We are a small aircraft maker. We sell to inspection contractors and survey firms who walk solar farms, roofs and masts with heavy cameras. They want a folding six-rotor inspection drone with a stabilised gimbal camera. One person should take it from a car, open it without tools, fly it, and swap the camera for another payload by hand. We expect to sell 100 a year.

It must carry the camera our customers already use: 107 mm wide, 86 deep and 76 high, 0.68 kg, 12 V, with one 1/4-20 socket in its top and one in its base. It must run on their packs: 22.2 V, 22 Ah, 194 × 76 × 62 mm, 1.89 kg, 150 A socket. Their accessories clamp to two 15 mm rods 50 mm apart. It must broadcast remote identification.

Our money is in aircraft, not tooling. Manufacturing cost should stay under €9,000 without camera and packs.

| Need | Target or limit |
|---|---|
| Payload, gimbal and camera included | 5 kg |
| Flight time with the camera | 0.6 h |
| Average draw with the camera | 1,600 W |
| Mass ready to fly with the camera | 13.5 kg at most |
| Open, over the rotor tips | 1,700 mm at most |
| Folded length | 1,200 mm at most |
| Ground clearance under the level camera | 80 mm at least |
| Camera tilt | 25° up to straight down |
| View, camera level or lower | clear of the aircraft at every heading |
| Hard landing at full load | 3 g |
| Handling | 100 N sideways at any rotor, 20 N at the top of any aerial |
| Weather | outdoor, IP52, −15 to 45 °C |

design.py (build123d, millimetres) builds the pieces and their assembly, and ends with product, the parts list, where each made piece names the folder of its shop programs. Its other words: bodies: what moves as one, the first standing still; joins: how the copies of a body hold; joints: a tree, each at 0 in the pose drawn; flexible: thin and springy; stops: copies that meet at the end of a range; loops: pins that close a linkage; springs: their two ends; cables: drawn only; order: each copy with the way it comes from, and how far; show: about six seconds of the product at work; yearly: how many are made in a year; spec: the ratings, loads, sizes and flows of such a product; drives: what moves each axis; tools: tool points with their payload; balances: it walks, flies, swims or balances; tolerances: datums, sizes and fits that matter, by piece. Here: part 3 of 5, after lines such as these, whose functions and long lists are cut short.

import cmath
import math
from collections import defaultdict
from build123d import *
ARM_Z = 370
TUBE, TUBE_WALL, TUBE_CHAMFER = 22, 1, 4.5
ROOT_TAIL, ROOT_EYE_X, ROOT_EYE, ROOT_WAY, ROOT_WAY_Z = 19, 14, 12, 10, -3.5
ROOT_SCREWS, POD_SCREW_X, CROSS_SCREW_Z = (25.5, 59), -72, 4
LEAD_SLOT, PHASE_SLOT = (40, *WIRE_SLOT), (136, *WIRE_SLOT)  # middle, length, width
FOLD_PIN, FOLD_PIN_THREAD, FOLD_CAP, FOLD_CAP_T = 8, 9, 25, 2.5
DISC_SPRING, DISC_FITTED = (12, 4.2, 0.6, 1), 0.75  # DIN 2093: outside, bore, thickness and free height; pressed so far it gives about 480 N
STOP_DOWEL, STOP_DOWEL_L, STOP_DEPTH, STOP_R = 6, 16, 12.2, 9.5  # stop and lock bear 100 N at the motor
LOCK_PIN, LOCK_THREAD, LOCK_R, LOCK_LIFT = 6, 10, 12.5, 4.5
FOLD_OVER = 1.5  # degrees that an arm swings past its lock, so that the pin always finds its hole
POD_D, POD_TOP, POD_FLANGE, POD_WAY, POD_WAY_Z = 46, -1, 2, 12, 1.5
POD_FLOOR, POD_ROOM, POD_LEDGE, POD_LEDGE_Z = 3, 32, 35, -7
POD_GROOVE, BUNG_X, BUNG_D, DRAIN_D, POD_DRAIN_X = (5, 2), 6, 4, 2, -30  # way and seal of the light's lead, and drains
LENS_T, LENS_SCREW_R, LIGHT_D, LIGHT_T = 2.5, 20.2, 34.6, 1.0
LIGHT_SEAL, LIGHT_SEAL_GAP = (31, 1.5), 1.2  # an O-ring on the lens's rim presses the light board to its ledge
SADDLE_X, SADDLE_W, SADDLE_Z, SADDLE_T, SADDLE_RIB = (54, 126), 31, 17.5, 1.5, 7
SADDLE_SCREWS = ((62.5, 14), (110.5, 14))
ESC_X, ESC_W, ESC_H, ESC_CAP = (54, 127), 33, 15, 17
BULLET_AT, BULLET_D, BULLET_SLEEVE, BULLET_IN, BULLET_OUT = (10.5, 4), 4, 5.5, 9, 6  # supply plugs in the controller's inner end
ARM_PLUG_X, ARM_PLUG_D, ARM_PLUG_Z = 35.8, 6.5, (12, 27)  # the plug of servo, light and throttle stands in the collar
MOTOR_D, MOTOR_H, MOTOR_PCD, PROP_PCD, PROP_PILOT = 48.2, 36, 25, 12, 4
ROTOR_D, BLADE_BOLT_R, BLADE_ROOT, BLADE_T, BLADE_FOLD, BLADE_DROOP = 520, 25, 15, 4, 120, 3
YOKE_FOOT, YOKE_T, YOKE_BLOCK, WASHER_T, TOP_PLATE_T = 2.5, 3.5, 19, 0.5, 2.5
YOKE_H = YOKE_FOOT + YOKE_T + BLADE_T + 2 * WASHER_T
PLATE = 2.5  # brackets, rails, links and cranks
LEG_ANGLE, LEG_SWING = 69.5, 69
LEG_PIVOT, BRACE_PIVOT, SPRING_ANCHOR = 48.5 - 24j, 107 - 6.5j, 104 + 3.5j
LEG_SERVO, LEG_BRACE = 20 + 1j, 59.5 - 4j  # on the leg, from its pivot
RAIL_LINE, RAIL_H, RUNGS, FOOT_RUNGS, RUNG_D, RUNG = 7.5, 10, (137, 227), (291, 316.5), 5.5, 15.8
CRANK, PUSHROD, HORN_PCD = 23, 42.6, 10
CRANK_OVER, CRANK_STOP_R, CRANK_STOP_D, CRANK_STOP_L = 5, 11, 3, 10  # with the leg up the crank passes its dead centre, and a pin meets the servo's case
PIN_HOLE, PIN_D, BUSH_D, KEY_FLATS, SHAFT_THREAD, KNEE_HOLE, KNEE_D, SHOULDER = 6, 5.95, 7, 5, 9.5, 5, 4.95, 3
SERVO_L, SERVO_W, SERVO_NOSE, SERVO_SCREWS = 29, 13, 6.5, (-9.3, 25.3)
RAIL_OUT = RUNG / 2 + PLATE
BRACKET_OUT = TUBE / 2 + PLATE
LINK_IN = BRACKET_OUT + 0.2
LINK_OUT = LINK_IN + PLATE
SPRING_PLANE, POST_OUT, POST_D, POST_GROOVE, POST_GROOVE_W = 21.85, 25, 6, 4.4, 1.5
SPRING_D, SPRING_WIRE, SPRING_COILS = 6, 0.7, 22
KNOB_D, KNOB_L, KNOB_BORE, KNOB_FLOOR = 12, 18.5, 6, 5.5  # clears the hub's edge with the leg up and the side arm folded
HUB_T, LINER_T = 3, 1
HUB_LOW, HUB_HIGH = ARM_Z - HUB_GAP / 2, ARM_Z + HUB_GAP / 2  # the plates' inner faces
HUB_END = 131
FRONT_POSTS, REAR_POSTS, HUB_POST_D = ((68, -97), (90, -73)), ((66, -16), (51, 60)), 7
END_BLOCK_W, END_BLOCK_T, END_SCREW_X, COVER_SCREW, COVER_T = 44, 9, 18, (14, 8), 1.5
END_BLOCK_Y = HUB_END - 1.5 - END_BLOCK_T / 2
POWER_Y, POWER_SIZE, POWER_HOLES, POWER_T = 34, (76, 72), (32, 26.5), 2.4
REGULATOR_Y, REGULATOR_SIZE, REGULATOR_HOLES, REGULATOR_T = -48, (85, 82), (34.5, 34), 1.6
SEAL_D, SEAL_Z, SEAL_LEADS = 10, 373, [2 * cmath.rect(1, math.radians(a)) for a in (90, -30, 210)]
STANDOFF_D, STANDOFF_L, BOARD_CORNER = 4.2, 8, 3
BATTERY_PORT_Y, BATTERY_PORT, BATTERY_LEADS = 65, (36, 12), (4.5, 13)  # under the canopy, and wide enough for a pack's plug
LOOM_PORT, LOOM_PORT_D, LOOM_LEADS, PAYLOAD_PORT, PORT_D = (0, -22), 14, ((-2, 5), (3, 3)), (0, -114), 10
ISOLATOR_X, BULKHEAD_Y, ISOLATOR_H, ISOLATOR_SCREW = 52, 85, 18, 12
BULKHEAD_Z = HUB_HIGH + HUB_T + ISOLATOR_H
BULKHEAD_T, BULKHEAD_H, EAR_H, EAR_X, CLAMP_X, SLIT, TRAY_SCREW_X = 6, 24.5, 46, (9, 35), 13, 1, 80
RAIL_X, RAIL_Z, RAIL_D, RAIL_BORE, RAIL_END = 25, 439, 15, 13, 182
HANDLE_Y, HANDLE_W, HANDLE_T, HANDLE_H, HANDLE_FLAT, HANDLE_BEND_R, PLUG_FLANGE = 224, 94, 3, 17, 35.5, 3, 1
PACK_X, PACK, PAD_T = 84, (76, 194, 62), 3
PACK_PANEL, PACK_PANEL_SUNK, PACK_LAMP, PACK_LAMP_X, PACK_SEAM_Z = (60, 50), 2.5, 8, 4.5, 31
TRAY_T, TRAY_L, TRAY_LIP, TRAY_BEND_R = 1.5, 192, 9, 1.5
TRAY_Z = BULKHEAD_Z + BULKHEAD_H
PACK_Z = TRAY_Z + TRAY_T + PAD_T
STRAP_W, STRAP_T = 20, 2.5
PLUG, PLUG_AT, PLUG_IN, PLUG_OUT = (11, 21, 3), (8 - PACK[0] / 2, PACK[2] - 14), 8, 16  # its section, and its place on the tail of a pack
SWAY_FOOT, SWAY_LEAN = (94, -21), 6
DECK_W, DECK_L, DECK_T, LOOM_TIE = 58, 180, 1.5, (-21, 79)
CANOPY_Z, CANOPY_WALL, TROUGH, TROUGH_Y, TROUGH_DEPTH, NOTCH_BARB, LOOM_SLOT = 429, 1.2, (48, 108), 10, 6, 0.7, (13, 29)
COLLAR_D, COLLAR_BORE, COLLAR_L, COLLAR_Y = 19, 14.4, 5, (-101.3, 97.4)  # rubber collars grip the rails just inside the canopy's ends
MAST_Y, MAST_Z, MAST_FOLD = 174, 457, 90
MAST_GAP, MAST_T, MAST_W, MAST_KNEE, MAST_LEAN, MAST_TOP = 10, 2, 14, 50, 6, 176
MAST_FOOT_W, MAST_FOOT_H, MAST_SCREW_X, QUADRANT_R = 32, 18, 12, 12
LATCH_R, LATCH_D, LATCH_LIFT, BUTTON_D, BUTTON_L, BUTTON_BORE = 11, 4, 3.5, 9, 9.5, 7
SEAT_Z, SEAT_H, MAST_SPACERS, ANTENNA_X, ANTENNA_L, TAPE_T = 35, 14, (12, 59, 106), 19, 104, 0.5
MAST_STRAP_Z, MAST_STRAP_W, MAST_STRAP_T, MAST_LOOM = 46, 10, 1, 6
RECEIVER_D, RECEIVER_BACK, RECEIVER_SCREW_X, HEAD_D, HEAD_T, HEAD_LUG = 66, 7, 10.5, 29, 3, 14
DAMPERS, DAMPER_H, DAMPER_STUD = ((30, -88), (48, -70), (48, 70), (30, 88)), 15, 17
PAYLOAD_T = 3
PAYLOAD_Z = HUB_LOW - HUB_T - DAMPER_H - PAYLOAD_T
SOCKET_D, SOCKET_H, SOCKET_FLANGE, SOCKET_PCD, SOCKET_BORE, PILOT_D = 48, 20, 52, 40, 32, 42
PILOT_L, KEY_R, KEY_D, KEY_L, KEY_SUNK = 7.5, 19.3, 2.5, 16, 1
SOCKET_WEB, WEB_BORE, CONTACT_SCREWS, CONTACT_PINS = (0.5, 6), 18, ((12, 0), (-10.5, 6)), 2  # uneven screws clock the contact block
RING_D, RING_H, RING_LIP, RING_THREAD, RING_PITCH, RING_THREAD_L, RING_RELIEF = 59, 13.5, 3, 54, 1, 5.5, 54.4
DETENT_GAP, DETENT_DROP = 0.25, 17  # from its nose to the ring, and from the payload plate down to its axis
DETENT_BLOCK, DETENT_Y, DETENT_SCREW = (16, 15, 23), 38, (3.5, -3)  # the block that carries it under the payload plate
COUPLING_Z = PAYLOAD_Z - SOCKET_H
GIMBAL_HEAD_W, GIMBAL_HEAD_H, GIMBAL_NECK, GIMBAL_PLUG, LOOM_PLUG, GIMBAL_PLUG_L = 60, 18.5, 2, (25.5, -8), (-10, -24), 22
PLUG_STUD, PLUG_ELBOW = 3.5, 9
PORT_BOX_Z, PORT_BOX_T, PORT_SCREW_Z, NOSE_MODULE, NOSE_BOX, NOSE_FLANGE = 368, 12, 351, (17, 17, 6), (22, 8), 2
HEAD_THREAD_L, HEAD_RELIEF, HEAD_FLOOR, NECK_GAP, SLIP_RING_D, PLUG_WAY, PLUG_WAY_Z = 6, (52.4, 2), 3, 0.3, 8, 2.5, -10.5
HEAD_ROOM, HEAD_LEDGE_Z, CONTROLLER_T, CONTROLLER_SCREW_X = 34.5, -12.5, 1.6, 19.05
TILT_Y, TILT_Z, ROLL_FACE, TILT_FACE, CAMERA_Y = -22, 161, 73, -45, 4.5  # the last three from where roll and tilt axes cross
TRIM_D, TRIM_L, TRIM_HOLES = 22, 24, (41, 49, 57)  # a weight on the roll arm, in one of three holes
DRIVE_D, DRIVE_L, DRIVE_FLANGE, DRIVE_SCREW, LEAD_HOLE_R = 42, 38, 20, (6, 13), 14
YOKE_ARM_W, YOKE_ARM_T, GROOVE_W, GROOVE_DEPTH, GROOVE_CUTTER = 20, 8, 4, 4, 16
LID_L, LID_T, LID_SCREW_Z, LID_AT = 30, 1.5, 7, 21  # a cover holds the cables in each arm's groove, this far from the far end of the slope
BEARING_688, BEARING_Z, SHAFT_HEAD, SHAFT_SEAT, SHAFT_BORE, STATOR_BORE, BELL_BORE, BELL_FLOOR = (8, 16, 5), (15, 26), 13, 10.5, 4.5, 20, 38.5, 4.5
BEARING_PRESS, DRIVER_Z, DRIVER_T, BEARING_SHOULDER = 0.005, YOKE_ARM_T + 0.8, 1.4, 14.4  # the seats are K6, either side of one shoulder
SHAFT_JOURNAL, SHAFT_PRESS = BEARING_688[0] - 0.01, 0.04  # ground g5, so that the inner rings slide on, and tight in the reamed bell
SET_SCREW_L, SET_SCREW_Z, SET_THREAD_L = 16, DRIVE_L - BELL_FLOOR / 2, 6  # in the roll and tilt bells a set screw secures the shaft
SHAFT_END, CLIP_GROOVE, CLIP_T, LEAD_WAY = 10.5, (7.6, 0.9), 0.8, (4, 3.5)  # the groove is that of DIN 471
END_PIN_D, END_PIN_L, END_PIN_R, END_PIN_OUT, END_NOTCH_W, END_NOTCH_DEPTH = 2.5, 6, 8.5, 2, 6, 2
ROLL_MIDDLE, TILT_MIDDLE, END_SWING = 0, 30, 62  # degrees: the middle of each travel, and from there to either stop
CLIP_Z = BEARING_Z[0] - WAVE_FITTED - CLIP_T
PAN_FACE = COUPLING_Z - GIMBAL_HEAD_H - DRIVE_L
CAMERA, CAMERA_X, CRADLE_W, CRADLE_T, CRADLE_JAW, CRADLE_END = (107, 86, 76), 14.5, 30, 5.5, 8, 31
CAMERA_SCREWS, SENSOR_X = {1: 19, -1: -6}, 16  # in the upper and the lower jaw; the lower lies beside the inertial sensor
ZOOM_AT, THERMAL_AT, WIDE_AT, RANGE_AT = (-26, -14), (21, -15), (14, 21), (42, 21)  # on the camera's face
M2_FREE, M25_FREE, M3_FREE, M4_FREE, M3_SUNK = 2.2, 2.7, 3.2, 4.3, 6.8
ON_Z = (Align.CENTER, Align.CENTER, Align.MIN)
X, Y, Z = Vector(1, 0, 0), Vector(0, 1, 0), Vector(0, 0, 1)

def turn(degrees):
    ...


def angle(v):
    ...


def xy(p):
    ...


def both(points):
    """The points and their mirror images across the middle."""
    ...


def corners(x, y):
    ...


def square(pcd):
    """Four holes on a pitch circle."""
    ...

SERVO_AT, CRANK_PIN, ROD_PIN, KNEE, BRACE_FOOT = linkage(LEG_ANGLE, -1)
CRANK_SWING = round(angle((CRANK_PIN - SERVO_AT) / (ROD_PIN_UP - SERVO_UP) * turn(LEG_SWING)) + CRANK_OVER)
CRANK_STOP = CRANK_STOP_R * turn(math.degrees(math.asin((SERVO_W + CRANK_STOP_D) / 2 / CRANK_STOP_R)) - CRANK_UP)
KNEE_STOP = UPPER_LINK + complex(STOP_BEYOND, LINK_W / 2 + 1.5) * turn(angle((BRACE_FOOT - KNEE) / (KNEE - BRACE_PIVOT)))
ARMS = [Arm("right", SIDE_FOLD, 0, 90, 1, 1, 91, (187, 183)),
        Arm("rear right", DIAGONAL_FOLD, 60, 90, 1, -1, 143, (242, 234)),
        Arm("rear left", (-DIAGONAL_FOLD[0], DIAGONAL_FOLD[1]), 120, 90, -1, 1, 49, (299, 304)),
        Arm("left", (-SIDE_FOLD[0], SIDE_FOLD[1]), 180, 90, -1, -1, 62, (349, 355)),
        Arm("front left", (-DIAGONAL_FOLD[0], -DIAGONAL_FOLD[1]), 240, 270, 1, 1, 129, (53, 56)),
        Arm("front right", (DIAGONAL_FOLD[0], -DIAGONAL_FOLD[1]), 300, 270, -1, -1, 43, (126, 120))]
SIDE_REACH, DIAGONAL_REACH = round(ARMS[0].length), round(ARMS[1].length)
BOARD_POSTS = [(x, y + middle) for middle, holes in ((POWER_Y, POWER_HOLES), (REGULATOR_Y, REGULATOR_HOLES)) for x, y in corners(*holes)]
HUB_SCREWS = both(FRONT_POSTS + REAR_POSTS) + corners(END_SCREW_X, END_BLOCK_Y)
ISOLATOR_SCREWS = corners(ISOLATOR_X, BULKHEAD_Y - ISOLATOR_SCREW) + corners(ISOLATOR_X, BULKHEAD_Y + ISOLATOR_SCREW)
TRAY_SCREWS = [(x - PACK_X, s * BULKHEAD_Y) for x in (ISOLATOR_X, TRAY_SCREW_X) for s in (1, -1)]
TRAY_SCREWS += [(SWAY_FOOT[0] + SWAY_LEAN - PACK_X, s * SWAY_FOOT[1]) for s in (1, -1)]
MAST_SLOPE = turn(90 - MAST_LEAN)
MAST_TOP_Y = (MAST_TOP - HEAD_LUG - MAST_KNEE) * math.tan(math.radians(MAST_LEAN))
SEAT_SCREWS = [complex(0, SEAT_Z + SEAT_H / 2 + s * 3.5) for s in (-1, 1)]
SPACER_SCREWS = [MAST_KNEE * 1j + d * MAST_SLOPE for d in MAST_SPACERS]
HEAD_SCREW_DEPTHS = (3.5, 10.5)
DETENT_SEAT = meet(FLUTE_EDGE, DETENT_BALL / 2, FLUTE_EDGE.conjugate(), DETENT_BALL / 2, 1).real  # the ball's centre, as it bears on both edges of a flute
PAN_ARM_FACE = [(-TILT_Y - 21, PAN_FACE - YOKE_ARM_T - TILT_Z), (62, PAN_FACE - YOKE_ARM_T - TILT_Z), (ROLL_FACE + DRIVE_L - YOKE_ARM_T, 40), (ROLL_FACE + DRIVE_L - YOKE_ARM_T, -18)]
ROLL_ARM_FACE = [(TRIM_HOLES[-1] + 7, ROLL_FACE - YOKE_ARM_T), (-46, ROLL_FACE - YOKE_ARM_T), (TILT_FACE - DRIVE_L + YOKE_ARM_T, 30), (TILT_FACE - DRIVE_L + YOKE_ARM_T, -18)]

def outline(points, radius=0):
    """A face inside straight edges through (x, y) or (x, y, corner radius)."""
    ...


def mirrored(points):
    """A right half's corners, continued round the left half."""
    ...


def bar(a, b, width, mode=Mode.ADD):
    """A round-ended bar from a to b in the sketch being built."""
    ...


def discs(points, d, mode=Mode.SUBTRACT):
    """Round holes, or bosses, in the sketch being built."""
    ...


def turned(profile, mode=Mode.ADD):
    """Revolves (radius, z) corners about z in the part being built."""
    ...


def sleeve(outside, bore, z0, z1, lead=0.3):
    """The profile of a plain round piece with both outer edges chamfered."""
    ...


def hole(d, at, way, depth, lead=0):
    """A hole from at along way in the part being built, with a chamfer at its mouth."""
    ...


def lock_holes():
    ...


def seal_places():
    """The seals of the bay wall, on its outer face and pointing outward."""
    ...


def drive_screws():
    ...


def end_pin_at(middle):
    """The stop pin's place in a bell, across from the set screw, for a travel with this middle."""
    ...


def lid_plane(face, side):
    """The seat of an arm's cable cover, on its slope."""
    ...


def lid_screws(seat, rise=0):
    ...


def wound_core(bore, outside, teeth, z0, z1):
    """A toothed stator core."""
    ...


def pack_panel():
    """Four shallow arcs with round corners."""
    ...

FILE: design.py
def make_battery():
    w, length, h = PACK
    with BuildPart() as pack:
        with BuildSketch(Plane.XZ), Locations((0, h / 2)):
            RectangleRounded(w, h, 1.5)
        extrude(amount=length / 2, both=True)
        with BuildSketch(Plane.XY.offset(PACK_SEAM_Z)):  # the seam of its two shells
            Rectangle(w + 2, length + 2)
            with Locations((0, -1)):
                Rectangle(w - 0.8, length + 1.2, mode=Mode.SUBTRACT)
            with Locations((0, -length / 2)):
                Rectangle(w + 2, 6, mode=Mode.SUBTRACT)
        extrude(amount=0.3, both=True, mode=Mode.SUBTRACT)
        end = Plane((0, -length / 2, h / 2), x_dir=X, z_dir=-Y)
        with BuildSketch(end):  # a mitred frame round the sunk end panel
            for s, t in corners(1, 1):
                bar((s * (w / 2 - 1.5), t * (h / 2 - 1.5)), (s * 20, t * 15), 0.7)
        extrude(amount=-0.4, mode=Mode.SUBTRACT)
        extrude(end * pack_panel(), -PACK_PANEL_SUNK, mode=Mode.SUBTRACT)
        with BuildSketch(Plane.XZ.offset(-length / 2)), Locations(PLUG_AT):  # socket
            RectangleRounded(*PLUG)
        extrude(amount=PLUG_IN, mode=Mode.SUBTRACT)
    return pack.part


def make_battery_plug():
    with BuildPart() as plug:
        with BuildSketch(Plane.XY.offset(-PLUG_IN)):
            RectangleRounded(*PLUG)
            offset(amount=0.02)
        extrude(amount=PLUG_IN + PLUG_OUT)
    return plug.part


def make_battery_strap():
    w, h = PACK[0], PACK_Z + PACK[2] - TRAY_Z
    with BuildPart() as strap:
        with BuildSketch(Plane.XZ), Locations((0, h / 2)):
            RectangleRounded(w + 2 * STRAP_T, h + 2 * STRAP_T, STRAP_T + 1)
            Rectangle(w, h, mode=Mode.SUBTRACT)
        extrude(amount=STRAP_W / 2, both=True)
    return strap.part


def make_mast_strap():
    """Wraps the mast's plates and the loom in front of them."""
    x, y = MAST_GAP / 2 + MAST_T, MAST_W / 2
    with BuildPart() as strap:
        for grow, mode in ((MAST_STRAP_T, Mode.ADD), (0, Mode.SUBTRACT)):
            extrude(outline(mirrored([(x + grow, -y - MAST_LOOM - 1.5 - grow, 5 + grow), (x + grow, y + grow, grow)])), MAST_STRAP_W / 2, both=True, mode=mode)
    return strap.part


def make_strap_buckle():
    with BuildPart() as buckle:
        with BuildSketch():
            RectangleRounded(14, STRAP_W + 6, 3)
            with Locations((-3.5, 0), (3.5, 0)):
                Rectangle(3.5, STRAP_W, mode=Mode.SUBTRACT)
        extrude(amount=2.5)
    return buckle.part


def make_case(w, length, h, r=2):
    """The outside of a small electronic unit."""
    with BuildPart() as case:
        with BuildSketch():
            RectangleRounded(w, length, r)
        extrude(amount=h)
        chamfer(case.edges().group_by(Axis.Z)[-1], 0.6)
    return case.part


def make_tape():
    with BuildPart() as tape:
        with BuildSketch():
            SlotCenterToCenter(MAST_SPACERS[2] - MAST_SPACERS[0], 9)
        extrude(amount=-TAPE_T)
    return tape.part


def make_autopilot():
    with BuildPart() as pilot:
        add(make_case(40, 52, 7))
        add(make_case(38, 38, 28, 3))
    return pilot.part


def make_payload_port():
    with BuildPart() as port:
        extrude(Plane.XZ * outline(mirrored([(8, -29, 2), (10, -17, 5), (13.5, -10, 3), (13.5, 0, 1)])), PORT_BOX_T)
        hole(6.2, (0, -PORT_BOX_T, PORT_SCREW_Z - PORT_BOX_Z), Y, 1.5)
        hole(M3_FREE, (0, -PORT_BOX_T, PORT_SCREW_Z - PORT_BOX_Z), Y, PORT_BOX_T)
    return port.part


def make_contact_block():
    """Drawn in the socket's frame; its sprung pins stand below the pilot."""
    with BuildPart() as block:
        turned(sleeve(SOCKET_BORE - 0.1, 0, -PILOT_L, SOCKET_WEB[0]))
        with BuildSketch(Plane.XY.offset(-PILOT_L)), GridLocations(3, 3, 4, 3):
            Circle(0.6)
        extrude(amount=-CONTACT_PINS)
        for x, y in CONTACT_SCREWS:
            hole(6, (x, y, -PILOT_L), Z, 3)
            hole(M3_FREE, (x, y, -PILOT_L), Z, PILOT_L + SOCKET_WEB[0])
    return block.part


def make_gimbal_controller():
    """The key of the coupling clocks its pads."""
    with BuildPart() as board:
        with BuildSketch():
            Circle(PILOT_D / 2 - 0.1)
            bar((0, KEY_R), (0, PILOT_D), KEY_D + 0.2, Mode.SUBTRACT)
            discs(both([(CONTROLLER_SCREW_X, 0)]), M2_FREE + 0.2)
        extrude(amount=CONTROLLER_T)
        Box(14, 11, -HEAD_LEDGE_Z - PILOT_L - CONTACT_PINS, align=ON_Z)
    return board.part


def make_receiver():
    r = RECEIVER_D / 2
    with BuildPart() as receiver:
        turned([(0, 0), (HEAD_D / 2, 0), (r - 3, 5.5), (r, 7, 1.5), (r, 10.2), (r - 0.4, 10.5), (r, 10.8), (r, 14, 1.5), (16, 17.5), (15.5, 18), (13, 18), (12.7, 17.5), (12.4, 18), (0, 18)])
        for s in (1, -1):
            hole(2.5, (s * RECEIVER_SCREW_X, 0, 0), Z, 5)
    return receiver.part


def make_gimbal_plug(elbow=0):
    """An M5 circular socket with its plug; an angled plug's cable leaves along y."""
    end = GIMBAL_PLUG_L
    with BuildPart() as plug:
        turned([(0, -PLUG_STUD), (2.5, -PLUG_STUD), (2.5, 0), (3.3, 0), (3.3, 2), (2.7, 2), (2.7, 5), (3.3, 5), (3.3, end - 1), (2.6, end), (0, end)])
        if elbow:
            with Locations(Plane((0, 0, end - 5), z_dir=Y)):
                Cylinder(2.9, elbow, align=ON_Z)
    return plug.part


def make_bullet_plug():
    """A hollow pin, slit into four sprung fingers, before its sleeve."""
    r, end = BULLET_D / 2 + 0.02, BULLET_IN + BULLET_OUT
    with BuildPart() as plug:
        turned([(r - 0.5, 0), (r - 0.3, 0), (r, 0.6), (r, BULLET_IN), (BULLET_SLEEVE / 2, BULLET_IN), (BULLET_SLEEVE / 2, end), (0, end), (0, BULLET_IN), (r - 0.5, BULLET_IN)])
        with PolarLocations(0, 2, angular_range=180):
            Box(BULLET_SLEEVE, 0.4, BULLET_IN - 1, align=ON_Z, mode=Mode.SUBTRACT)
    return plug.part


def make_round_plug(d, length):
    """Two halves of a round in-line plug."""
    r, joint = d / 2, length / 2
    with BuildPart() as plug:
        turned([(0, 0), (r - 1, 0), (r, 2), (r, joint - 0.2), (r - 0.4, joint), (r, joint + 0.2), (r, length - 2), (r - 1, length), (0, length)])
    return plug.part


def make_gimbal_stator():
    return wound_core(STATOR_BORE, 33.4, 12, DRIVE_FLANGE + 2, DRIVE_FLANGE + 12)


def make_gimbal_magnets():
    with BuildPart() as ring:
        turned(sleeve(BELL_BORE - 0.06, 34, DRIVE_FLANGE + 2, DRIVE_L - BELL_FLOOR))
    return ring.part


def make_slip_ring_case():
    with BuildPart() as case:
        turned([(0, 0), (4.6, 0), (4.6, -1), (3.97, -1), (3.97, -12), (1.55, -12), (1.55, -4), (0, -4)])
    return case.part


def make_slip_ring_rotor():
    with BuildPart() as rotor:
        turned([(0, -4.05), (1.5, -4.05), (1.5, -12.2), (SHAFT_BORE / 2 - 0.03, -12.2), (SHAFT_BORE / 2 - 0.03, -19), (0, -19)])
    return rotor.part


# The camera is drawn about its middle, looking along -y.
SINK_X, SINK_LOW, SINK_BACK, SINK_WIDE = (-50.5, -5.5), 12, 12, 28


def make_camera_body():
    w, depth, h = CAMERA
    with BuildPart() as body:
        with BuildSketch(Plane.XZ):
            RectangleRounded(w, h, 5)
        extrude(amount=depth / 2, both=True)
        chamfer(body.edges().filter_by(Plane.XZ), 1)
        with Locations((SINK_X[0], -depth / 2, SINK_LOW)):
            Box(SINK_X[1] - SINK_X[0], depth, h, align=(Align.MIN,) * 3, mode=Mode.SUBTRACT)
        with Locations((SINK_X[1], SINK_BACK, h / 2 - 6)):
            Box(SINK_WIDE - SINK_X[1], depth, h, align=(Align.MIN,) * 3, mode=Mode.SUBTRACT)
        with BuildSketch(Plane.XZ.offset(depth / 2)):  # lens barrels
            discs([ZOOM_AT], 42, Mode.ADD)
            discs([ZOOM_AT], 38)
            discs([WIDE_AT], 28, Mode.ADD)
            discs([WIDE_AT], 21)
        extrude(amount=4)
        for x, z in ((w / 2 - 5, 5 - h / 2), (5 - w / 2, 5 - h / 2), (w / 2 - 4, -2), (0, h / 2 - 4)):  # case screws
            hole(3.6, (x, -depth / 2, z), Y, 1.5)
        for x, y in ((w / 2 - 6, depth / 2 - 6), (SINK_WIDE + 5, depth / 2 - 6)):
            hole(3.6, (x, y, h / 2), -Z, 1.5)
        for s, x in CAMERA_SCREWS.items():  # 1/4-20 sockets
            hole(6.35, (x - CAMERA_X, 0, s * h / 2), -s * Z, 10)
    return body.part


def make_camera_heat_sink():
    (x0, x1), (_, depth, h) = SINK_X, CAMERA
    with BuildPart() as sink:
        with Locations((x0, -depth / 2 - 2, SINK_LOW)):
            Box(x1 - x0, depth + 2, h / 2 - SINK_LOW, align=(Align.MIN,) * 3)
        with Locations((x1, SINK_BACK, h / 2 - 6)):
            Box(SINK_WIDE - x1, depth / 2 - SINK_BACK, 6, align=(Align.MIN,) * 3)
        with Locations(*((x0 + 1.6 + 5.43 * k, -depth, SINK_LOW + 3) for k in range(8))):
            Box(3.8, 2 * depth, h, align=(Align.MIN,) * 3, mode=Mode.SUBTRACT)
        with Locations(*((x1 + 1 + 5.43 * k, -depth, h / 2 - 4) for k in range(6))):
            Box(3.8, 2 * depth, h, align=(Align.MIN,) * 3, mode=Mode.SUBTRACT)
    return sink.part


def make_camera_lens(d, height):
    with BuildPart() as lens:
        turned([(0, 0), (d / 2, 0), (d / 2, height - 1), (d / 3.4, height - 0.3), (d / 3.6, height - 0.8), (d / 8, height), (0, height)])
    return lens.part


def make_disc(d, height):
    with BuildPart() as disc:
        Cylinder(d / 2, height, align=ON_Z)
    return disc.part


# ---- Where each copy stands, what it moves with, and the order in which it goes in
PLACES, BODIES, JOINS, JOINTS, STOPS, LOOPS, SPRINGS, DRIVES, CABLES = defaultdict(list), defaultdict(list, hub=[]), [], [], [], [], [], [], []
ORDER = []
OPEN_GROUPS = [ORDER]


def copy(piece, body, place):
    PLACES[piece].append(place)
    BODIES[body].append(name := f"{piece}-{len(PLACES[piece])}")
    return name


def step(names, way=None, travel=25, **more):
    OPEN_GROUPS[-1].append({"put": list(names), **({"from": tuple(way), "travel": travel} if way is not None else {}), **more})


def put(piece, body, places, way=None, travel=25, join=None, **more):
    """Places copies of a piece in one step; join is (kind, the copies that hold them)."""
    names = [copy(piece, body, place) for place in (places if isinstance(places, list) else [places])]
    step(names, way, travel, **more)
    if join:
        JOINS.extend([name, other, join[0]] for name in names for other in join[1:])
    return names if isinstance(places, list) else names[0]


def axis_of(place):
    return Plane(place).z_dir


def drive_in(piece, body, places, travel=22, **more):
    """Screws, pins and bushes, which come along their own axis."""
    return put(piece, body, places, axis_of(places[0] if isinstance(places, list) else places), travel, **more)


def begin(name):
    OPEN_GROUPS[-1].append({"group": name, "steps": []})
    OPEN_GROUPS.append(OPEN_GROUPS[-1][-1]["steps"])


def finish(way, travel):
    OPEN_GROUPS.pop()
    step(["@" + OPEN_GROUPS[-1][-1]["group"]], way, travel)


def joint(name, on, moves, at, axis, kind="hinge", **more):
    JOINTS.append({"name": name, "type": kind, "on": on, "moves": moves, "at": tuple(at), "axis": tuple(axis), **more})


def stops(name, *ends):
    STOPS.extend({"joint": name, "at": at, "between": [a, b]} for at, a, b in ends)


def facing(at, way):
    return Plane(at, z_dir=way).location


def screw(length, d=3):
    return f"Button screw M{d}x{length}, thread lock"


UNDER, ON_XZ, ON_YZ, ABOUT = Rot(180, 0, 0), Plane.XZ.location, Plane.YZ.location, Rot(0, 0, 180)
WASHER_SCREW, SHOULDER_SCREW, SMALL_SCREW = "Washer head screw, thread lock", "Shoulder screw, thread lock", "Cap screw M2x5, thread lock"
PATCH_SCREW, NOSE_SCREW, BELL_SCREW = "Button screw M2.5x6, nylon patch", "Cap screw M2x8, thread lock", "Bell screw, thread lock"
MAST = Pos(0, MAST_Y, MAST_Z)
BOARD_Z = HUB_LOW - HUB_T + STANDOFF_L
DECK_Z = BULKHEAD_Z + EAR_H + DECK_T
AUTOPILOT_Y, RADIO_Y, PORT_BOX_Y = -34, 41, -HUB_END - NOSE_BOX[1]
ESC_Z, TILT = SADDLE_Z + SADDLE_T, Pos(0, TILT_Y, TILT_Z)


def fit_leg(arm):
    leg, crank, s = f"{arm.name} leg", f"{arm.name} crank", arm.hand
    out = arm.way(0, s, 0)

    def on_leg(p, w):
        return arm.across(LEG_PIVOT + p * turn(-LEG_ANGLE), w, -LEG_ANGLE)

    begin(leg)
    rungs = [complex(x, RAIL_LINE) for x in RUNGS + FOOT_RUNGS]
    rails = [put("Leg rail", leg, arm.plate(LEG_PIVOT, -s * (RUNG + PLATE) / 2, -LEG_ANGLE))]
    put("Leg rung", leg, [on_leg(p, s * RUNG / 2) * Pos(0, 0, -RUNG) for p in rungs], out)
    drive_in(screw(8), leg, [on_leg(p, -s * RAIL_OUT) for p in rungs])
    put("Foot", leg, arm.across(LEG_PIVOT, 0, -LEG_ANGLE, -1), out)
    rails += [put("Leg rail", leg, arm.plate(LEG_PIVOT, s * (RUNG + PLATE) / 2, -LEG_ANGLE), out)]
    drive_in(screw(8), leg, [on_leg(p, s * RAIL_OUT) for p in rungs])
    for side, rail in zip((-s, s), rails):
        drive_in("Leg bush", leg, on_leg(0, side * RAIL_OUT), join=("press", rail))
    heading = angle(CRANK_PIN - SERVO_AT)
    servo = copy("Leg servo", leg, on_leg(LEG_SERVO, s * RAIL_OUT)), copy("Servo horn", crank, arm.across(SERVO_AT, s * RAIL_OUT, heading))
    step(servo, out, 35)
    drive_in(SMALL_SCREW, leg, [on_leg(LEG_SERVO + x, s * (RAIL_OUT + 2)) for x in SERVO_SCREWS])
    put("Leg pin", f"{arm.name} arm", arm.across(LEG_PIVOT, -TUBE / 2, face=1), out, 30)
    finish(arm.way(turn(-LEG_ANGLE).real, 0, turn(-LEG_ANGLE).imag), 30)
    drive_in(screw(8), f"{arm.name} arm", arm.across(LEG_PIVOT, BRACKET_OUT))
    drive_in(screw(8), f"{arm.name} arm", arm.across(LEG_PIVOT, -BRACKET_OUT))
    begin(crank)
    lever = put("Servo crank", crank, arm.plate(SERVO_AT, s * (POST_OUT - PLATE / 2), heading))
    pin = drive_in("Crank stop pin", crank, arm.across(SERVO_AT + CRANK_STOP * turn(heading), s * (POST_OUT - CRANK_STOP_L)), join=("press", lever))
    finish(out, 25)
    stops(crank, (CRANK_SWING, pin, servo[0]))
    drive_in(SMALL_SCREW, crank, [arm.across(SERVO_AT + t * HORN_PCD / 2 * turn(heading), s * POST_OUT) for t in (1, -1)])
    DRIVES.append({"joint": crank, "by": servo, "rated": 0.2, "peak": 0.42, "speed": 400})


def fit_brace(arm):
    body, leg, crank, rod, upper, lower = (f"{arm.name} {part}" for part in ("arm", "leg", "crank", "pushrod", "upper link", "lower link"))
    s, up_heading, low_heading = arm.hand, angle(KNEE - BRACE_PIVOT), angle(BRACE_FOOT - KNEE)
    stop = BRACE_PIVOT + KNEE_STOP * turn(up_heading)
    put("Leg pin", lower, arm.across(BRACE_FOOT, -TUBE / 2, face=1), arm.way(0, 1, 0), 30)
    put("Brace shaft", upper, arm.across(BRACE_PIVOT, 0, up_heading, 1), arm.way(0, 1, 0), 35)
    for t in (-s, s):
        out = arm.way(0, t, 0)
        low = put("Lower link", lower, arm.plate(KNEE, t * (TUBE + PLATE) / 2, low_heading), out)
        drive_in(WASHER_SCREW, lower, arm.across(BRACE_FOOT, t * BRACKET_OUT))
        begin(f"{upper} {t}")
        link = put("Upper link", upper, arm.plate(BRACE_PIVOT, t * (LINK_IN + PLATE / 2), up_heading))
        drive_in("Knee bush", upper, arm.across(KNEE, t * LINK_IN), join=("press", link))
        put("Link post", upper, arm.across(ROD_PIN, t * LINK_OUT), out)
        drive_in(screw(6), upper, arm.across(ROD_PIN, t * LINK_IN, face=-t))
        stop_screw = drive_in(screw(5), upper, arm.across(stop, t * LINK_OUT))
        finish(out, 20)
        drive_in(WASHER_SCREW, upper, arm.across(BRACE_PIVOT, t * LINK_OUT))
        if t == s:
            drive_in("Knee knob", lower, arm.across(KNEE, t * BRACKET_OUT))
            drive_in(screw(8), lower, arm.across(KNEE, t * (BRACKET_OUT + KNOB_FLOOR)))
        else:
            drive_in(SHOULDER_SCREW, lower, arm.across(KNEE, t * BRACKET_OUT))
        put("Spring post", body, arm.across(SPRING_ANCHOR, t * BRACKET_OUT), out)
        drive_in(screw(14), body, arm.across(SPRING_ANCHOR, t * POST_OUT))
        hook = (ROD_PIN - SPRING_ANCHOR) / abs(ROD_PIN - SPRING_ANCHOR) * (POST_GROOVE / 2 + SPRING_WIRE)
        a, b = (arm.point(p.real, t * SPRING_PLANE, p.imag) for p in (SPRING_ANCHOR - hook, ROD_PIN + hook))
        spring = put("Leg spring", body, Plane(a, x_dir=out.cross(b - a), z_dir=b - a).location, in_place="opened")
        SPRINGS.append({"copy": spring, "from": [body, tuple(a)], "to": [upper, tuple(b)]})
    put("Pushrod", rod, arm.across(CRANK_PIN, s * (POST_OUT + SHOULDER / 2), angle(ROD_PIN - CRANK_PIN)), arm.way(0, s, 0))
    drive_in(SHOULDER_SCREW, crank, arm.across(CRANK_PIN, s * POST_OUT))
    drive_in(SHOULDER_SCREW, upper, arm.across(ROD_PIN, s * POST_OUT))

    def at(p, w=0):
        return tuple(arm.point(p.real, w, p.imag))

    lift, rod_w = arm.way(0, -1, 0), s * (POST_OUT + SHOULDER / 2)
    joint(leg, body, leg, at(LEG_PIVOT), lift)
    joint(crank, leg, crank, at(SERVO_AT, s * RAIL_OUT), -lift, range=[0, CRANK_SWING])
    joint(rod, crank, rod, at(CRANK_PIN, rod_w), lift)
    joint(upper, body, upper, at(BRACE_PIVOT), lift)
    joint(f"{arm.name} knee", upper, lower, at(KNEE), -lift)
    LOOPS.extend([{"between": [lower, leg], "at": at(BRACE_FOOT), "axis": tuple(lift)}, {"between": [rod, upper], "at": at(ROD_PIN, rod_w), "axis": tuple(lift)}])
    stops(crank, (0, stop_screw, low))


def fit_arm(arm):
    body, rotor, frame = f"{arm.name} arm", f"{arm.name} rotor", arm.frame
    reach = round(arm.length)
    pod = frame * Pos(reach, 0, 0)
    motor = pod * Pos(0, 0, POD_TOP)
    hub = Pos(motor.position) * Rot(0, 0, arm.hub)
    begin(body)
    tube = put("Side arm tube" if reach == SIDE_REACH else "Diagonal arm tube", body, frame)
    root = put("Arm root", body, frame, arm.way(-1, 0, 0), 50, ("glue", tube))
    drive_in("Eye grommet", body, arm.across(complex(ROOT_EYE_X), arm.eye * TUBE / 2), join=("press", root))
    for piece, x, side in (("Lead boot", LEAD_SLOT[0], Rot()), ("Slot grommet", LEAD_SLOT[0], UNDER), ("Slot grommet", PHASE_SLOT[0], Rot())):
        drive_in(piece, body, frame * side * Pos(x, 0, TUBE / 2), join=("press", tube))
    housing = put("Motor pod", body, pod, arm.way(1, 0, 0), 50, ("glue", tube))
    drive_in("Lead bung", body, pod * Pos(BUNG_X, 0, POD_TOP - POD_GROOVE[1]), join=("snap", housing))
    for t in (1, -1):
        drive_in(screw(5), body, arm.across(complex(reach + POD_SCREW_X, CROSS_SCREW_Z), t * TUBE / 2))
    base, stator = copy("Motor base", body, motor), copy("Motor stator", body, motor)
    bell, cap = copy("Motor bell", rotor, hub), copy("Motor cap", rotor, hub)
    step([base, stator, bell, cap, *(copy("Motor bearing", body, motor * Pos(0, 0, z)) for z in (3, 23))], Z)
    drive_in(screw(8), body, [motor * Pos(x, y, -POD_FLOOR) * UNDER for x, y in square(MOTOR_PCD)])
    put("Tail light board" if arm.kind == "rear" else "Light board", body, pod * Pos(0, 0, POD_LEDGE_Z) * UNDER, -Z)
    put("Light seal", body, pod * Pos(0, 0, POD_LEDGE_Z - LIGHT_T - LIGHT_SEAL_GAP / 2), -Z)
    put("Light lens", body, pod * Pos(0, 0, -TUBE / 2), -Z)
    drive_in(PATCH_SCREW, body, [pod * Pos(0, t * LENS_SCREW_R, -TUBE / 2 - LENS_T) * UNDER for t in (1, -1)])
    saddle = put("Controller saddle", body, frame, Z)
    for t in (1, -1):
        put("Leg bracket", body, arm.plate(0j, t * (TUBE + PLATE) / 2), arm.way(0, t, 0))
        drive_in(screw(10), body, [arm.across(complex(*p), t * BRACKET_OUT) for p in (*((x, CROSS_SCREW_Z) for x in ROOT_SCREWS), *SADDLE_SCREWS)])
    controller = put("Speed controller", body, frame * Pos(0, 0, ESC_Z), Z, join=("glue", saddle))  # double-sided thermal tape
    for y, z in both([BULLET_AT]):  # their sprung contacts hold them, and a hand pulls them out
        drive_in("Bullet plug", body, frame * facing((ESC_X[0] + BULLET_IN, y, ESC_Z + z), -X), 12, join=("press", controller))
    put("Arm plug", body, frame * Pos(ARM_PLUG_X, 0, ARM_PLUG_Z[0]), Z)
    fit_leg(arm)
    fit_brace(arm)
    finish(Z, 30)
    joint(rotor, body, rotor, motor.position, Z * arm.sense)
    DRIVES.append({"joint": rotor, "by": [stator, bell], "rated": 0.8, "peak": 1.13, "speed": 28700})  # at the throttle limit, with 55 A in the phases and 38 A from the packs: 4,775 rpm and about 45 N of thrust
    arm.root, arm.top = root, hub * Pos(0, 0, MOTOR_H)

def fit_propeller(arm):
    rotor, seat = f"{arm.name} rotor", YOKE_FOOT + YOKE_T
    bolts = [arm.top * Rot(0, 0, a) * Pos(BLADE_BOLT_R, 0, 0) for a in (0, 180)]
    arm.folds = [angle(turn(heading - arm.hub - a)) for heading, a in zip(arm.blades, (0, 180))]
    begin(f"{arm.name} propeller")
    yoke = put("Blade yoke", rotor, arm.top)
    washers = put("Blade washer", rotor, [b * Pos(0, 0, seat) for b in bolts], Z)
    for k in sorted((0, 1), key=lambda k: arm.sense * arm.folds[k]):  # the blade that lies underneath goes first
        bolt, fold = bolts[k], arm.folds[k]
        name, other = (f"{arm.name} blade {n}" for n in (k + 1, 2 - k))
        blade = put("Blade CCW" if arm.sense > 0 else "Blade CW", name, bolt * Pos(0, 0, seat + WASHER_T + BLADE_T / 2) * Rot(0, 0, fold), Z)
        ends = [round(-BLADE_FOLD - fold), round(BLADE_FOLD - fold)]
        joint(name, rotor, name, (bolt * Pos(0, 0, seat)).position, Z, range=ends, holds_by=[washers[k], blade], after={other: round(-arm.folds[1 - k])})
        stops(name, *((end, blade, yoke) for end in ends))
    put("Blade washer", rotor, [b * Pos(0, 0, YOKE_H - WASHER_T) for b in bolts], Z)
    put("Blade top plate", rotor, arm.top * Pos(0, 0, YOKE_H), Z)
    drive_in("Blade bolt", rotor, [b * Pos(0, 0, YOKE_H + TOP_PLATE_T) for b in bolts])
    drive_in("Lock nut", rotor, [b * Pos(0, 0, YOKE_FOOT) * UNDER for b in bolts])
    finish(Z, 25)
    drive_in("Propeller screw, thread lock", rotor, [arm.top * Pos(x, y, YOKE_H + TOP_PLATE_T) for x, y in square(PROP_PCD)])


def fit_hub():
    low, high = HUB_LOW - HUB_T, HUB_HIGH + HUB_T
    bottom = put("Hub bottom plate", "hub", Pos(0, 0, low))
    put("Board standoff", "hub", [Pos(x, y, low) for x, y in BOARD_POSTS], -Z, join=("press", bottom))  # self-clinching, hardened for this alloy
    liner = put("Bottom liner", "hub", Pos(0, 0, HUB_LOW), Z)
    put("Small grommet", "hub", Pos(*PAYLOAD_PORT, HUB_LOW + LINER_T), Z, join=("snap", liner))
    put("Hub post", "hub", [Pos(x, y, HUB_LOW) for x, y in both(FRONT_POSTS + REAR_POSTS)], Z)
    put("End block", "hub", [Pos(0, s * END_BLOCK_Y, ARM_Z) * ON_XZ for s in (-1, 1)], Z)
    drive_in(screw(10), "hub", [Pos(x, y, low) * UNDER for x, y in HUB_SCREWS])
    for wall in ("Front wall", "Rear wall"):
        put(wall, "hub", [Pos(0, 0, ARM_Z), Pos(0, 0, ARM_Z) * Rot(0, 180, 0)], Z)
    begin("bay wall")
    wall = put("Bay wall", "hub", Pos())
    for place in seal_places().values():
        drive_in("Arm lead seal", "hub", place, 10, join=("snap", wall))
    finish(Z, 25)
    nose, tail = (end * Pos(0, -HUB_END, ARM_Z) * ON_XZ for end in (Rot(), ABOUT))
    for face in (nose, tail):
        drive_in("End cover", "hub", face * Pos(0, 0, -COVER_T))
    drive_in(SMALL_SCREW, "hub", [tail * Pos(x, y) for x, y in corners(*COVER_SCREW)])
    drive_in("Remote ID module", "hub", nose)
    drive_in("Nose bracket", "hub", nose)
    drive_in(NOSE_SCREW, "hub", [nose * Pos(x, y, NOSE_FLANGE) for x, y in corners(*COVER_SCREW)])
    put("Payload port", "hub", Pos(0, PORT_BOX_Y, PORT_BOX_Z), -Y)
    drive_in(screw(20), "hub", Pos(0, PORT_BOX_Y - PORT_BOX_T + 1.5, PORT_SCREW_Z) * ON_XZ)
    drive_in("Lock nut", "hub", facing((0, PORT_BOX_Y + 4, PORT_SCREW_Z), Y), 8)
    # The power board comes with its leads soldered in; they part from the arms at the plugs beside each speed controller.
    for board, y, holes, t in (("Power board", POWER_Y, POWER_HOLES, POWER_T), ("Regulator board", REGULATOR_Y, REGULATOR_HOLES, REGULATOR_T)):
        put(board, "hub", Pos(0, y, BOARD_Z), Z)
        drive_in(screw(6), "hub", [Pos(a, y + b, BOARD_Z + t) for a, b in corners(*holes)])
    put("Fold pin", "hub", [Pos(*arm.fold, low) for arm in ARMS], -Z, 35)  # they locate the arms, and then the top plate
    for arm in ARMS:
        fit_arm(arm)
    liner = put("Top liner", "hub", Pos(0, 0, HUB_HIGH - LINER_T), Z)
    put("Pack lead seal", "hub", Pos(0, BATTERY_PORT_Y, HUB_HIGH), Z, join=("snap", liner))
    put("Loom seal", "hub", Pos(*LOOM_PORT, HUB_HIGH), Z, join=("snap", liner))
    top = put("Hub top plate", "hub", Pos(0, 0, HUB_HIGH), Z)
    for arm in ARMS:  # the cap keeps the dowel in; with lock, cap, dowel and pin drawn, an arm slides from between the plates
        arm.dowel = put("Stop dowel", f"{arm.name} arm", arm.frame * Pos(-STOP_R, 0, TUBE / 2 - STOP_DEPTH), Z, 20)
    put("Fold cap", "hub", [Pos(*arm.fold, high) for arm in ARMS], Z)
    put("Disc spring", "hub", [Pos(*arm.fold, high + FOLD_CAP_T) for arm in ARMS], Z)
    drive_in(screw(10, 4), "hub", [Pos(*arm.fold, high + FOLD_CAP_T + DISC_FITTED) for arm in ARMS])
    drive_in(screw(10), "hub", [Pos(x, y, high) for x, y in HUB_SCREWS])
    for arm, spot in zip(ARMS, lock_holes()):
        lock, fold, swing = f"{arm.name} lock", f"{arm.name} fold", round(abs(arm.swing), 1)
        place = Pos(*spot, low) * Rot(0, 0, arm.heading)
        body, pin = copy("Lock plunger", "hub", place), copy("Lock plunger pin", lock, place)
        step([body, pin], -Z)
        joint(lock, "hub", lock, place.position, -Z, "slide", range=[0, LOCK_LIFT], holds_by="hand")  # its own spring drives it home as the arm opens
        first = {lock: LOCK_LIFT}
        if arm.name in ("left", "right"):  # a side arm folds beside the rear arm, which goes first
            first |= {f"rear {arm.name} lock": LOCK_LIFT, f"rear {arm.name} fold": round(ARMS[1].swing, 1)}
        joint(fold, "hub", f"{arm.name} arm", arm.frame.position, Z * math.copysign(1, arm.swing), range=[-FOLD_OVER, swing], after=first, holds_by=[pin, arm.root])
        stops(fold, (-FOLD_OVER, arm.dowel, top), (swing, arm.dowel, top))


def plugged_tube(piece, place, length):
    tube = put(piece, "hub", place)
    for end in (place, place * UNDER):
        drive_in("Tube plug", "hub", end * Pos(0, 0, length / 2), join=("glue", tube))
    return tube


def fit_mast():
    def side(p, s, w=MAST_GAP / 2 + MAST_T):
        return MAST * facing((s * w, p.real, p.imag), X * s)

    foot = put("Mast foot", "hub", MAST * ON_YZ, Z)
    drive_in(screw(8), "hub", [facing((s * MAST_SCREW_X, RAIL_END + HANDLE_T, RAIL_Z), Y) for s in (1, -1)])
    put("Mast spacer", "mast", side(0j, 1, -MAST_GAP / 2), X, 15)
    fixed = [0j, *SEAT_SCREWS, SPACER_SCREWS[1], *(complex(MAST_TOP_Y, MAST_TOP - d) for d in HEAD_SCREW_DEPTHS)]
    plates = [put("Mast plate", "mast", MAST * Pos(-MAST_GAP / 2 - MAST_T, 0, 0) * ON_YZ, -X)]
    put("Mast spacer", "mast", [side(p, 1, -MAST_GAP / 2) for p in SPACER_SCREWS[::2]], X)
    put("Mast block", "mast", MAST * Plane((-MAST_GAP / 2, *xy(SPACER_SCREWS[1])), x_dir=(0, *xy(MAST_SLOPE)), z_dir=X).location, X)
    a, b = MAST * Pos(0, 0, LATCH_R + LATCH_D / 2), MAST * Pos(0, 0, SEAT_Z)
    begin("latch spring")
    put("Spring seat", "mast", b)
    spring = put("Latch spring", "mast", a, -Z)
    finish(X, 25)
    head = MAST * Pos(0, MAST_TOP_Y, MAST_TOP)
    put("Mast head", "mast", head, Z)
    drive_in(screw(6), "mast", [side(p, -1) for p in fixed])
    plates += [put("Mast plate", "mast", MAST * Pos(MAST_GAP / 2, 0, 0) * ON_YZ, X)]
    drive_in(screw(6), "mast", [side(p, 1) for p in fixed])
    pin = put("Latch pin", "mast latch", side(LATCH_R * 1j, 1, -14), X, 30)
    middle = (SPACER_SCREWS[0] + SPACER_SCREWS[2]) / 2
    for s in (1, -1):
        drive_in("Latch button", "mast latch", side(LATCH_R * 1j, s, MAST_GAP / 2 + MAST_T + 0.3), join=("press", pin))
        along = Plane((s * (MAST_GAP / 2 + MAST_T), *xy(middle)), x_dir=(0, *xy(MAST_SLOPE)), z_dir=X * s).location
        carrier = drive_in("Antenna carrier", "mast", MAST * along)
        drive_in(screw(10), "mast", [side(p, s, MAST_GAP / 2 + MAST_T + 4) for p in SPACER_SCREWS[::2]])
        seat = MAST * along * Pos(0, 0, ANTENNA_X - MAST_GAP / 2 - MAST_T)
        tape = drive_in("Antenna tape", "mast", seat, join=("glue", carrier))
        drive_in("Antenna", "mast", seat * Pos(3, 0, 0), join=("glue", tape))
    put("Satellite receiver", "mast", head * Pos(0, RECEIVER_BACK, HEAD_T), Z)
    drive_in(PATCH_SCREW, "mast", [head * Pos(s * RECEIVER_SCREW_X, RECEIVER_BACK, 0) * UNDER for s in (1, -1)], 10)
    put("Mast strap", "mast", MAST * Pos(0, 0, MAST_STRAP_Z), in_place="tied", join=("tie", *plates))
    joint("mast fold", "hub", "mast", MAST.position, -X, range=[0, MAST_FOLD], after={"mast latch": LATCH_LIFT}, holds_by=[pin, foot])
    joint("mast latch", "mast", "mast latch", a.position, Z, "slide", range=[0, LATCH_LIFT])
    stops("mast fold", (0, plates[0], foot), (MAST_FOLD, plates[0], foot))
    stops("mast latch", (0, pin, foot), (LATCH_LIFT, pin, plates[0]))
    SPRINGS.append({"copy": spring, "from": ["mast latch", tuple(a.position)], "to": ["mast", tuple(b.position)]})


def fit_deck():
    high = HUB_HIGH + HUB_T
    put("Wire rope isolator", "hub", [Pos(x, y, high) for x, y in corners(ISOLATOR_X, BULKHEAD_Y)], Z)
    drive_in(screw(8), "hub", [Pos(x, y, high + 5) for x, y in ISOLATOR_SCREWS])
    for place in (Pos(*SWAY_FOOT, high), Pos(-SWAY_FOOT[0], SWAY_FOOT[1], high) * ABOUT):
        step([copy("Sway link rod", "hub", place), copy("Sway link", "hub", place)], Z)
    bulkheads = put("Bulkhead", "hub", [Pos(0, s * BULKHEAD_Y, BULKHEAD_Z) * ON_XZ for s in (-1, 1)], Z)
    for side, sway in ((Rot(), TRAY_SCREWS[4]), (ABOUT, TRAY_SCREWS[5])):
        place = side * Pos(PACK_X, 0, TRAY_Z)
        tray = put("Battery tray", "hub", place, Z)
        drive_in(screw(30), "hub", [place * Pos(x, y, TRAY_T) for x, y in TRAY_SCREWS[:2]], 35)
        drive_in(screw(6), "hub", [place * Pos(x, y, TRAY_T) for x, y in TRAY_SCREWS[2:4] + [sway]])
        put("Battery pad", "hub", place * Pos(0, 0, TRAY_T), Z, join=("glue", tray))
    rails = []
    for s in (1, -1):
        begin(f"rail {s}")
        rails.append(plugged_tube("Rail tube", Pos(s * RAIL_X, 0, RAIL_Z) * ON_XZ, 2 * RAIL_END))
        finish(-Y, 280)
    JOINS.extend([rail, bulkhead, "clamp"] for rail in rails for bulkhead in bulkheads)
    for s, rail in zip((1, -1), rails):
        for y in COLLAR_Y:
            out = Y * math.copysign(1, y)
            drive_in("Rail collar", "hub", facing((s * RAIL_X, y, RAIL_Z), out) * Pos(0, 0, -COLLAR_L), 95, join=("press", rail))
    deck = put("Avionics deck", "hub", Pos(0, 0, DECK_Z - DECK_T), Z)
    drive_in(screw(20), "hub", [Pos(x, y, DECK_Z) for x, y in corners(CLAMP_X, BULKHEAD_Y)])
    put("Cable tie", "hub", Pos(*LOOM_TIE, DECK_Z) * Rot(0, 0, 90), Z, join=("snap", deck))
    # Autopilot and radio sit on double-sided foam tape
    put("Autopilot", "hub", Pos(0, AUTOPILOT_Y, DECK_Z), Z, join=("glue", deck))
    put("Radio", "hub", Pos(0, RADIO_Y, DECK_Z), Z, join=("glue", deck))
    for end in (ABOUT, Rot()):
        out = Plane(end).y_dir
        put("Handle bracket", "hub", end * Pos(0, RAIL_END, RAIL_Z), out)
        drive_in(screw(10), "hub", [end * facing((s * RAIL_X, RAIL_END + HANDLE_T, RAIL_Z), Y) for s in (1, -1)])
    fit_mast()
    for s in (-1, 1):
        begin(f"handle {s}")
        plugged_tube("Handle tube", Pos(0, s * HANDLE_Y, RAIL_Z) * ON_YZ, HANDLE_W)
        finish(Z, 25)
        for t in (1, -1):
            drive_in(screw(10), "hub", facing((t * (HANDLE_W / 2 + HANDLE_T), s * HANDLE_Y, RAIL_Z), X * t))
    put("Canopy", "hub", Pos(0, 0, CANOPY_Z), Z, 65, ("snap", *rails))


def fit_drive(name, fixed, moving, back, twist, middle, swing=END_SWING, bell_piece="Drive bell"):
    """One gimbal drive, built aside. twist turns the bell's screw pattern against the carrier's."""
    ends = [middle - swing, middle + swing]
    front, bell_place = axis_of(back), back * Rot(0, 0, twist)
    begin(name)
    carrier = put("Drive carrier", fixed, back)
    for z, way in zip(BEARING_Z, (-front, front)):  # pressed by their outer rings, one from each side
        outer, inner = copy("Gimbal bearing outer ring", fixed, back * Pos(0, 0, z)), copy("Gimbal bearing inner ring", moving, back * Pos(0, 0, z))
        step([outer, inner], way, 25)
        JOINS.append([outer, carrier, "press"])
    stator = put("Gimbal motor stator", fixed, back, front, join=("glue", carrier))
    begin(f"{name} rotor")
    bell = put(bell_piece, moving, bell_place)
    shaft = put("Drive shaft", moving, bell_place, front, 40, ("press", bell))
    if bell_piece == "Drive bell":
        drive_in("Set screw, thread lock", moving, bell_place * facing(((SHAFT_SEAT + SHAFT_PRESS) / 2 + SET_SCREW_L, 0, SET_SCREW_Z), X))
        pin = drive_in("End stop pin", moving, bell_place * Pos(*end_pin_at(middle), DRIVE_L - BELL_FLOOR - END_PIN_OUT), join=("press", bell))
        stops(name, *((end, pin, carrier) for end in ends))
    magnets = put("Gimbal motor magnets", moving, bell_place, -front, join=("glue", bell))
    finish(front, 30)
    put("Wave spring", moving, back * Pos(0, 0, CLIP_Z + CLIP_T), -front)
    put("Circlip", moving, back * Pos(0, 0, CLIP_Z), -front, join=("snap", shaft))
    put("Encoder magnet", moving, back * Pos(0, 0, 10.9), -front, join=("glue", shaft))
    put("Encoder and driver board", fixed, back * Pos(0, 0, DRIVER_Z), -front, join=("glue", carrier))  # three dots of silicone hold it to its step
    joint(name, fixed, moving, (back * Pos(0, 0, BEARING_Z[1])).position, front, range=ends)
    DRIVES.append({"joint": name, "by": [stator, magnets], "rated": 0.18, "peak": 0.44, "speed": 180})
    for x in (-0.8, 0, 0.8):  # three phases
        lead(0.8, "black plastic", (fixed, [(back * Pos(x, y, z)).position for y, z in ((9.4, 9.5), (12.5, 10.2), (LEAD_HOLE_R, 13.5), (LEAD_HOLE_R, DRIVE_FLANGE + 2))]))
    return shaft, [back * Pos(x, y, 0) * UNDER for x, y in drive_screws()], [bell_place * Pos(x, y, DRIVE_L) for x, y in drive_screws()]


def fit_cover(body, seat):
    drive_in("Cable cover", body, seat, 10)
    drive_in(SMALL_SCREW, body, lid_screws(seat, LID_T), 10)


def fit_camera(cradle):
    mid_plane, jaw = TILT * Pos(0, CAMERA_Y, 0), CAMERA[2] / 2 + 0.05 + CRADLE_JAW
    middle = mid_plane * Pos(CAMERA_X, 0, 0)
    face = middle * Pos(0, -CAMERA[1] / 2, 0) * ON_XZ
    parts = [("Camera", middle), ("Camera heat sink", middle), ("Zoom lens", face * Pos(*ZOOM_AT)), ("Wide lens", face * Pos(*WIDE_AT)), ("Thermal lens ring", face * Pos(*THERMAL_AT)),
             ("Thermal window", face * Pos(*THERMAL_AT)), ("Range finder window", face * Pos(*RANGE_AT))]
    step([copy(piece, "camera", place) for piece, place in parts], X, 80)
    drive_in("Camera screw", "camera", mid_plane * Pos(CAMERA_SCREWS[1], 0, jaw), 17)
    drive_in("Camera screw", "camera", mid_plane * Pos(CAMERA_SCREWS[-1], 0, -jaw) * UNDER)
    put("Inertial sensor", "camera", TILT * Pos(SENSOR_X, -3, -jaw) * UNDER, -Z, join=("glue", cradle))


def fit_payload():
    coupling = Pos(0, 0, COUPLING_Z)
    put("Payload damper", "hub", [Pos(x, y, HUB_LOW - HUB_T) for x, y in both(DAMPERS)], -Z)
    begin("payload mount")
    put("Coupling socket", "hub", coupling)
    put("Ring seal", "hub", coupling * Pos(0, 0, 1.5 * RING_LIP), Z)
    put("Lock ring", "hub", coupling, Z)
    put("Payload contacts", "hub", coupling, -Z)
    drive_in(screw(10), "hub", [coupling * Pos(x, y, 3 - PILOT_L) * UNDER for x, y in CONTACT_SCREWS])
    put("Payload plate", "hub", Pos(0, 0, PAYLOAD_Z), Z)
    drive_in(screw(10), "hub", [Pos(x, y, PAYLOAD_Z + PAYLOAD_T) for x, y in square(SOCKET_PCD)])
    put("Detent block", "hub", Pos(0, DETENT_Y, PAYLOAD_Z), -Z)
    drive_in(screw(10), "hub", [Pos(x, DETENT_Y + y, PAYLOAD_Z + PAYLOAD_T) for x, y in both([DETENT_SCREW])])
    finish(-Z, 25)
    drive_in("Lock nut", "hub", [Pos(x, y, PAYLOAD_Z) * UNDER for x, y in both(DAMPERS)])

    begin("gimbal")
    floor, underside = COUPLING_Z - GIMBAL_HEAD_H + HEAD_FLOOR, COUPLING_Z - GIMBAL_HEAD_H + GIMBAL_NECK
    head = put("Gimbal head", "hub", coupling)
    put("Coupling key", "hub", coupling * Pos(0, KEY_R, -KEY_SUNK - KEY_L), Z, join=("press", head))
    shaft, backs, fronts = fit_drive("gimbal pan", "hub", "pan yoke", Plane((0, 0, PAN_FACE + DRIVE_L), x_dir=X, z_dir=-Z).location, 0, 0, 320, "Pan bell")
    finish(-Z, 25)
    drive_in(screw(16), "hub", [p * Pos(0, 0, HEAD_FLOOR) for p in backs], 30)
    slip = copy("Slip ring", "hub", Pos(0, 0, floor + 1)), copy("Slip ring rotor", "pan yoke", Pos(0, 0, floor + 1))
    step(slip, Z, 40)
    JOINS.extend([[slip[0], head, "glue"], [slip[1], shaft, "glue"]])
    put("Gimbal controller", "hub", coupling * Pos(0, 0, HEAD_LEDGE_Z), Z)
    drive_in(SMALL_SCREW, "hub", [coupling * Pos(x, y, HEAD_LEDGE_Z + CONTROLLER_T) for x, y in both([(CONTROLLER_SCREW_X, 0)])])
    drive_in("Gimbal plug", "hub", [Pos(x, y, underside) * UNDER for x, y in both([GIMBAL_PLUG])])
    drive_in("Angled gimbal plug", "hub", Pos(*LOOM_PLUG, underside) * UNDER)
    put("Pan arm", "pan yoke", TILT * ON_YZ, -Z)
    drive_in(BELL_SCREW, "pan yoke", [p * Pos(0, 0, YOKE_ARM_T) for p in fronts])
    fit_cover("pan yoke", TILT * ON_YZ * lid_plane(PAN_ARM_FACE, 1).location)
    _, backs, fronts = fit_drive("gimbal roll", "pan yoke", "roll yoke", TILT * Plane((0, ROLL_FACE + DRIVE_L, 0), x_dir=X, z_dir=-Y).location, 90, ROLL_MIDDLE)
    finish(-Y, 25)
    drive_in(screw(16), "pan yoke", backs)
    put("Roll arm", "roll yoke", TILT, -Y)
    drive_in(BELL_SCREW, "roll yoke", [p * Pos(0, 0, YOKE_ARM_T) for p in fronts])
    fit_cover("roll yoke", TILT * lid_plane(ROLL_ARM_FACE, -1).location)
    weight = TILT * facing((TRIM_HOLES[1], ROLL_FACE, 0), Y)
    drive_in("Trim weight", "roll yoke", weight)
    drive_in(screw(30), "roll yoke", weight * Pos(0, 0, TRIM_L), 35)
    _, backs, fronts = fit_drive("gimbal tilt", "roll yoke", "camera", TILT * Plane((TILT_FACE - DRIVE_L, 0, 0), x_dir=Z, z_dir=X).location, 90, TILT_MIDDLE)
    finish(X, 25)
    drive_in(screw(16), "roll yoke", backs)
    cradle = put("Camera cradle", "camera", TILT * ON_XZ, X)
    drive_in("Cradle screw, thread lock", "camera", [p * Pos(0, 0, CRADLE_T) for p in fronts])
    fit_camera(cradle)
    finish(-Z, 25)
    # The detent is set once, with the ring tight: screwed in until its nose meets the ring, then a quarter turn back. Its ball is greased.
    nose, ball = (facing((0, y, PAYLOAD_Z - DETENT_DROP), Y) for y in (RING_D / 2 + DETENT_GAP, DETENT_SEAT))
    step([copy("Ring detent", "hub", nose), copy("Ring detent ball", "hub", ball)], Y)


def fit_packs():
    for s in (1, -1):
        place = Pos(s * PACK_X, 0, PACK_Z)
        pack, panel = copy("Battery", "hub", place), place * Pos(0, PACK_PANEL_SUNK - PACK[1] / 2, PACK[2] / 2) * ON_XZ
        step([pack, copy("Pack panel", "hub", panel), copy("Charge lamp", "hub", panel * Pos(PACK_LAMP_X, 0, 0.5))], Z, 70)
        strap = put("Battery strap", "hub", Pos(s * PACK_X, 0, TRAY_Z), in_place="threaded")
        put("Strap buckle", "hub", Pos(s * PACK_X, 0, PACK_Z + PACK[2] + STRAP_T), Z)
        JOINS.extend([[strap, pack, "tie"], [strap, f"Battery tray-{1 if s > 0 else 2}", "tie"]])  # drawn tight through its buckle
        socket = place * Pos(PLUG_AT[0], PACK[1] / 2, PLUG_AT[1]) * Rot(-90, 0, 0)
        drive_in("Battery plug", "hub", socket, join=("press", pack))  # its sprung contacts hold it, and a hand pulls it out


# ---- Cables
def lead(d, finish, *runs):
    """A cable through runs of (body, points); it heads along the smooth curve through them."""
    spots = [(body, Vector(p)) for body, points in runs for p in points]
    steps = [q - p for (_, p), (_, q) in zip(spots, spots[1:])]
    ways = [(a.normalized() * b.length + b.normalized() * a.length).normalized() for a, b in zip(steps, steps[1:])]
    ways = [steps[0].normalized(), *ways, steps[-1].normalized()]
    CABLES.append({"d": d, "finish": finish, "through": [[body, [round(v, 1) for v in p], [round(v, 3) for v in way]] for (body, p), way in zip(spots, ways)]})


def pair(d, apart, *runs):
    """A red and a black core side by side."""
    for s, finish in ((1, "red plastic"), (-1, "black plastic")):
        lead(d, finish, *((body, [Vector(p) + apart * s * d / 2 for p in points]) for body, points in runs))


def through_seal(place, k, steps=(-7, 4)):
    """Points either side of a seal, along one of its three ways."""
    return [(place * Pos(*xy(SEAL_LEADS[k]), z)).position for z in steps]


# From the bay's seal to the root's eye, with the slack that the fold takes up: points on the hub's right half, then on the arm, toward its eye
SLACK = {"front": ([(58, -77), (60, -87), (54, -96)], [(-4, 21), (5, 24)]),
         "side": ([(57, -25), (69, -28)], [(-8, 19), (3, 23)]),
         "rear": ([(39, 88), (50, 92)], [(-5, 23), (5, 25)])}
